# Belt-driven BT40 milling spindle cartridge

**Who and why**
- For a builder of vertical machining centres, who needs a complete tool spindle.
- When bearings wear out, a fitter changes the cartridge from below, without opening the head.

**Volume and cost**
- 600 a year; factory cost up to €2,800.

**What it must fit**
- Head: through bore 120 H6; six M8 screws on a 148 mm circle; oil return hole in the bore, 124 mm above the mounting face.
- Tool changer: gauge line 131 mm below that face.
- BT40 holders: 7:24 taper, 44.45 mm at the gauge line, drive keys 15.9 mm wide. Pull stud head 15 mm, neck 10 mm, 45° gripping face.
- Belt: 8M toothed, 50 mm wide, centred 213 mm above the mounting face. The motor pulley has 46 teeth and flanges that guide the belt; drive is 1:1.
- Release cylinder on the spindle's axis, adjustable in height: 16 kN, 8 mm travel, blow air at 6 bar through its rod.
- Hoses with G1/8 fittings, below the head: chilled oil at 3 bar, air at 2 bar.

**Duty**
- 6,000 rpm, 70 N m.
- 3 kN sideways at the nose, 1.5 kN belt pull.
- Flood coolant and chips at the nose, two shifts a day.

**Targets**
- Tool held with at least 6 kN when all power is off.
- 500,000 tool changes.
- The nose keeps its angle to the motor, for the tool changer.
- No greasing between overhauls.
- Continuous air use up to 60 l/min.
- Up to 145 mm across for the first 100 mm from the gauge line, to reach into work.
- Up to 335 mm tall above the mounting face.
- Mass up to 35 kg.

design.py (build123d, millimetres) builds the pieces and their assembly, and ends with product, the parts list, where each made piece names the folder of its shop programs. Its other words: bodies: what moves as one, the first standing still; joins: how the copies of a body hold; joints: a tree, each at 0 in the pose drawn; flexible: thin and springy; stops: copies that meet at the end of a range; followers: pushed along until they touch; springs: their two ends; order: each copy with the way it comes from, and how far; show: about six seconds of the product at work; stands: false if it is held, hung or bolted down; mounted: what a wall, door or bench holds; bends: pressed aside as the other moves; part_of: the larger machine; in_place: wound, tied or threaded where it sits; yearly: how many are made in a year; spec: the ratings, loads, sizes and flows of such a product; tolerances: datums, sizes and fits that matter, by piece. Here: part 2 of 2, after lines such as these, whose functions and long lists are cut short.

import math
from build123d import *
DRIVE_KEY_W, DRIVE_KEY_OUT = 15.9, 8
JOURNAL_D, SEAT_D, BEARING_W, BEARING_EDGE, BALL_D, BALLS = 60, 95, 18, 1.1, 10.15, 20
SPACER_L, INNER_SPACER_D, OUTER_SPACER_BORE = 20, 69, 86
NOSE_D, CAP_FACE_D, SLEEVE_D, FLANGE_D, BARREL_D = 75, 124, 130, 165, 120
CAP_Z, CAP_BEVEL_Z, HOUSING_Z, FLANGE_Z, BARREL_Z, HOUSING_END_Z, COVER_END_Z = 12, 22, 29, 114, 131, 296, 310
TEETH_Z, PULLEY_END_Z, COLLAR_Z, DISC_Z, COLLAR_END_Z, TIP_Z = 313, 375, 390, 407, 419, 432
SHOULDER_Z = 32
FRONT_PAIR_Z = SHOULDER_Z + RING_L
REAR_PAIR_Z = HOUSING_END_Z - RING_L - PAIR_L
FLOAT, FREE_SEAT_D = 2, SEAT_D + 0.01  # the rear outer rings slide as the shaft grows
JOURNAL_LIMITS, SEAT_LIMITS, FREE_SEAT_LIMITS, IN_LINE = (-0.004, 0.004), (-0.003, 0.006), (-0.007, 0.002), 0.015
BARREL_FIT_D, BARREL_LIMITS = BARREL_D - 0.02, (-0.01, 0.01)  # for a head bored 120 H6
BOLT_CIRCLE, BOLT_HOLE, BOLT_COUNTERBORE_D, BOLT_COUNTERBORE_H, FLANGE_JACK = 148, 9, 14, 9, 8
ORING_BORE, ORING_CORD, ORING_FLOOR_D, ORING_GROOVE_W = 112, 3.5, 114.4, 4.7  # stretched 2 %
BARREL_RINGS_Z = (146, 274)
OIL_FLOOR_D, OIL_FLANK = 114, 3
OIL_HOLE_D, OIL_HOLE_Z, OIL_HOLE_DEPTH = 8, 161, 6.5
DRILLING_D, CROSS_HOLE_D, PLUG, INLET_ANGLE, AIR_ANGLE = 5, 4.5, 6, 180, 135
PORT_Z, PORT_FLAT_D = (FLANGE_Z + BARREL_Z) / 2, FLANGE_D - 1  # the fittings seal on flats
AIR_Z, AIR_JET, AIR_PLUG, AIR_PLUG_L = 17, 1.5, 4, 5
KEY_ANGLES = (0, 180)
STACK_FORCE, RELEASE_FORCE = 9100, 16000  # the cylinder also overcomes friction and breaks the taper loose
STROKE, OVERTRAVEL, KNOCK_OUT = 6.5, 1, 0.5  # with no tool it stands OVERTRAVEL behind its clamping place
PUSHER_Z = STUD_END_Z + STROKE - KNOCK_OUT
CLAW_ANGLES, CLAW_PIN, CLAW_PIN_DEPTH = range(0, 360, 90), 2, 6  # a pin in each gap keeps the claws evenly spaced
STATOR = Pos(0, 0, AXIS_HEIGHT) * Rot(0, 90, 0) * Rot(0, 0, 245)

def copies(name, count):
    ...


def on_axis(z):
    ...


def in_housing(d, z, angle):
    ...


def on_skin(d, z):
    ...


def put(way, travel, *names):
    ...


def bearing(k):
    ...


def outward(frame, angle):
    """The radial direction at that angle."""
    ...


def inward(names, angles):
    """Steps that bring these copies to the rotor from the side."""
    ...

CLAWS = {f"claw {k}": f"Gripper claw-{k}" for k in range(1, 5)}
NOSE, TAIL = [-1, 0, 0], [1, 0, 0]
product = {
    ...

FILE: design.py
    "order": [
        {"put": ["Housing-1"]},
        *put(NOSE, 100, copies("Oil plug", 2), "Cap pin-1", "O-ring-2", "O-ring-1", "Nose sleeve-1"),
        {"group": "shaft", "steps": [
            {"put": ["Shaft-1"]},
            *put(TAIL, 400, "Labyrinth ring-1", bearing(1), "Inner spacer-1", "Outer spacer-1", bearing(2), "Long spacer-1")]},
        *put(NOSE, 400, "@shaft"),
        {"group": "cap", "steps": [{"put": ["Front cap-1"]}, *put(outward(STATOR, AIR_ANGLE), 20, "Air plug-1"), *put(TAIL, 20, "Air O-ring-1")]},
        *put(NOSE, 50, "@cap", copies("Cap screw", 8)),
        *put(TAIL, 200, bearing(3), "Inner spacer-2", "Outer spacer-2", bearing(4), "Labyrinth ring-2", "Lock nut-1", "Rear cover-1", copies("Cover screw", 6)),
        *put(TAIL, 120, "Pulley-1", "Taper sleeve-1", "Clamp ring-1", copies("Clamp screw", 6)),
        {"group": "drawbar", "steps": [
            {"put": ["Drawbar-1"]},
            *inward(copies("Claw pin", 4), CLAW_ANGLES),
            *inward(CLAWS.values(), [a + 45 for a in CLAW_ANGLES]),
            {"put": ["Garter spring-1"], "in_place": "opened"},
            *put(TAIL, 310, "Spring seat-1", "Spring shim-1", "Disc spring stack-1", "Spring guide-1", "Drawbar nut-1")]},
        *put(TAIL, 340, "@drawbar", "Rear collar-1"),
        *inward(copies("Collar set screw", 2), KEY_ANGLES),
        *put(NOSE, 30, copies("Drive key", 2), copies("Key screw", 2)),
        *put(TAIL, 300, "O-ring-3", "O-ring-4"),
    ],
    "tolerances": {
        "Shaft": {
            "datums": [on_skin(INNER_SPACER_D, SHOULDER_Z), on_skin(JOURNAL_D, FRONT_PAIR_Z)],
            "features": [
                {"at": on_skin(JOURNAL_D, FRONT_PAIR_Z), "size": JOURNAL_LIMITS},
                {"at": on_skin(JOURNAL_D, REAR_PAIR_Z), "size": JOURNAL_LIMITS, "position": IN_LINE}]},
        "Housing": {
            "datums": [on_skin(FLANGE_D - 4, BARREL_Z), on_skin(SEAT_D, FRONT_PAIR_Z)],
            "features": [
                {"at": on_skin(SEAT_D, FRONT_PAIR_Z), "size": SEAT_LIMITS, "position": IN_LINE},
                {"at": on_skin(FREE_SEAT_D, REAR_PAIR_Z), "size": FREE_SEAT_LIMITS, "position": IN_LINE},
                *[{"at": on_skin(BARREL_FIT_D, z + ORING_GROOVE_W), "size": BARREL_LIMITS} for z in BARREL_RINGS_Z]]},
    },
    "spec": {
        "size": [TIP_Z + DRIVE_KEY_OUT, FLANGE_D, FLANGE_D],
        "grams": 30000,
        "mates": [["Housing-1", f"PCD {BOLT_CIRCLE}"], ["Housing-1", "G1/8"]],
        "loads": [
            {"joint": "spin", "newton_metres": 70},
            {"on": "Shaft-1", "newtons": 3000, "way": [0, 0, -1], "at": on_axis(0)},
            {"on": "Pulley-1", "newtons": 1500, "way": [0, 1, 0]},
            {"joint": "release", "newtons": RELEASE_FORCE}],
        "flows": [
            {"of": "oil", "bar": 3, "bore": 4, "in": in_housing(FLANGE_D - 4, PORT_Z, INLET_ANGLE), "out": in_housing(OIL_FLOOR_D - 3, OIL_HOLE_Z, 0)},
            {"of": "air", "bar": 2, "bore": AIR_JET, "in": in_housing(FLANGE_D - 4, PORT_Z, AIR_ANGLE), "out": in_housing(NOSE_D + 3, AIR_Z, AIR_ANGLE)},
            {"of": "air", "bar": 6, "bore": 4, "in": on_axis(TIP_Z - 2), "out": on_axis(PUSHER_Z + 2)}],
    },
    "show": [
        {"move": {"release": STROKE}, "seconds": 1},
        {"move": {"release": 0}, "seconds": 1},
        {"move": {"spin": 1080}, "seconds": 4, "steady": True},
    ],
}
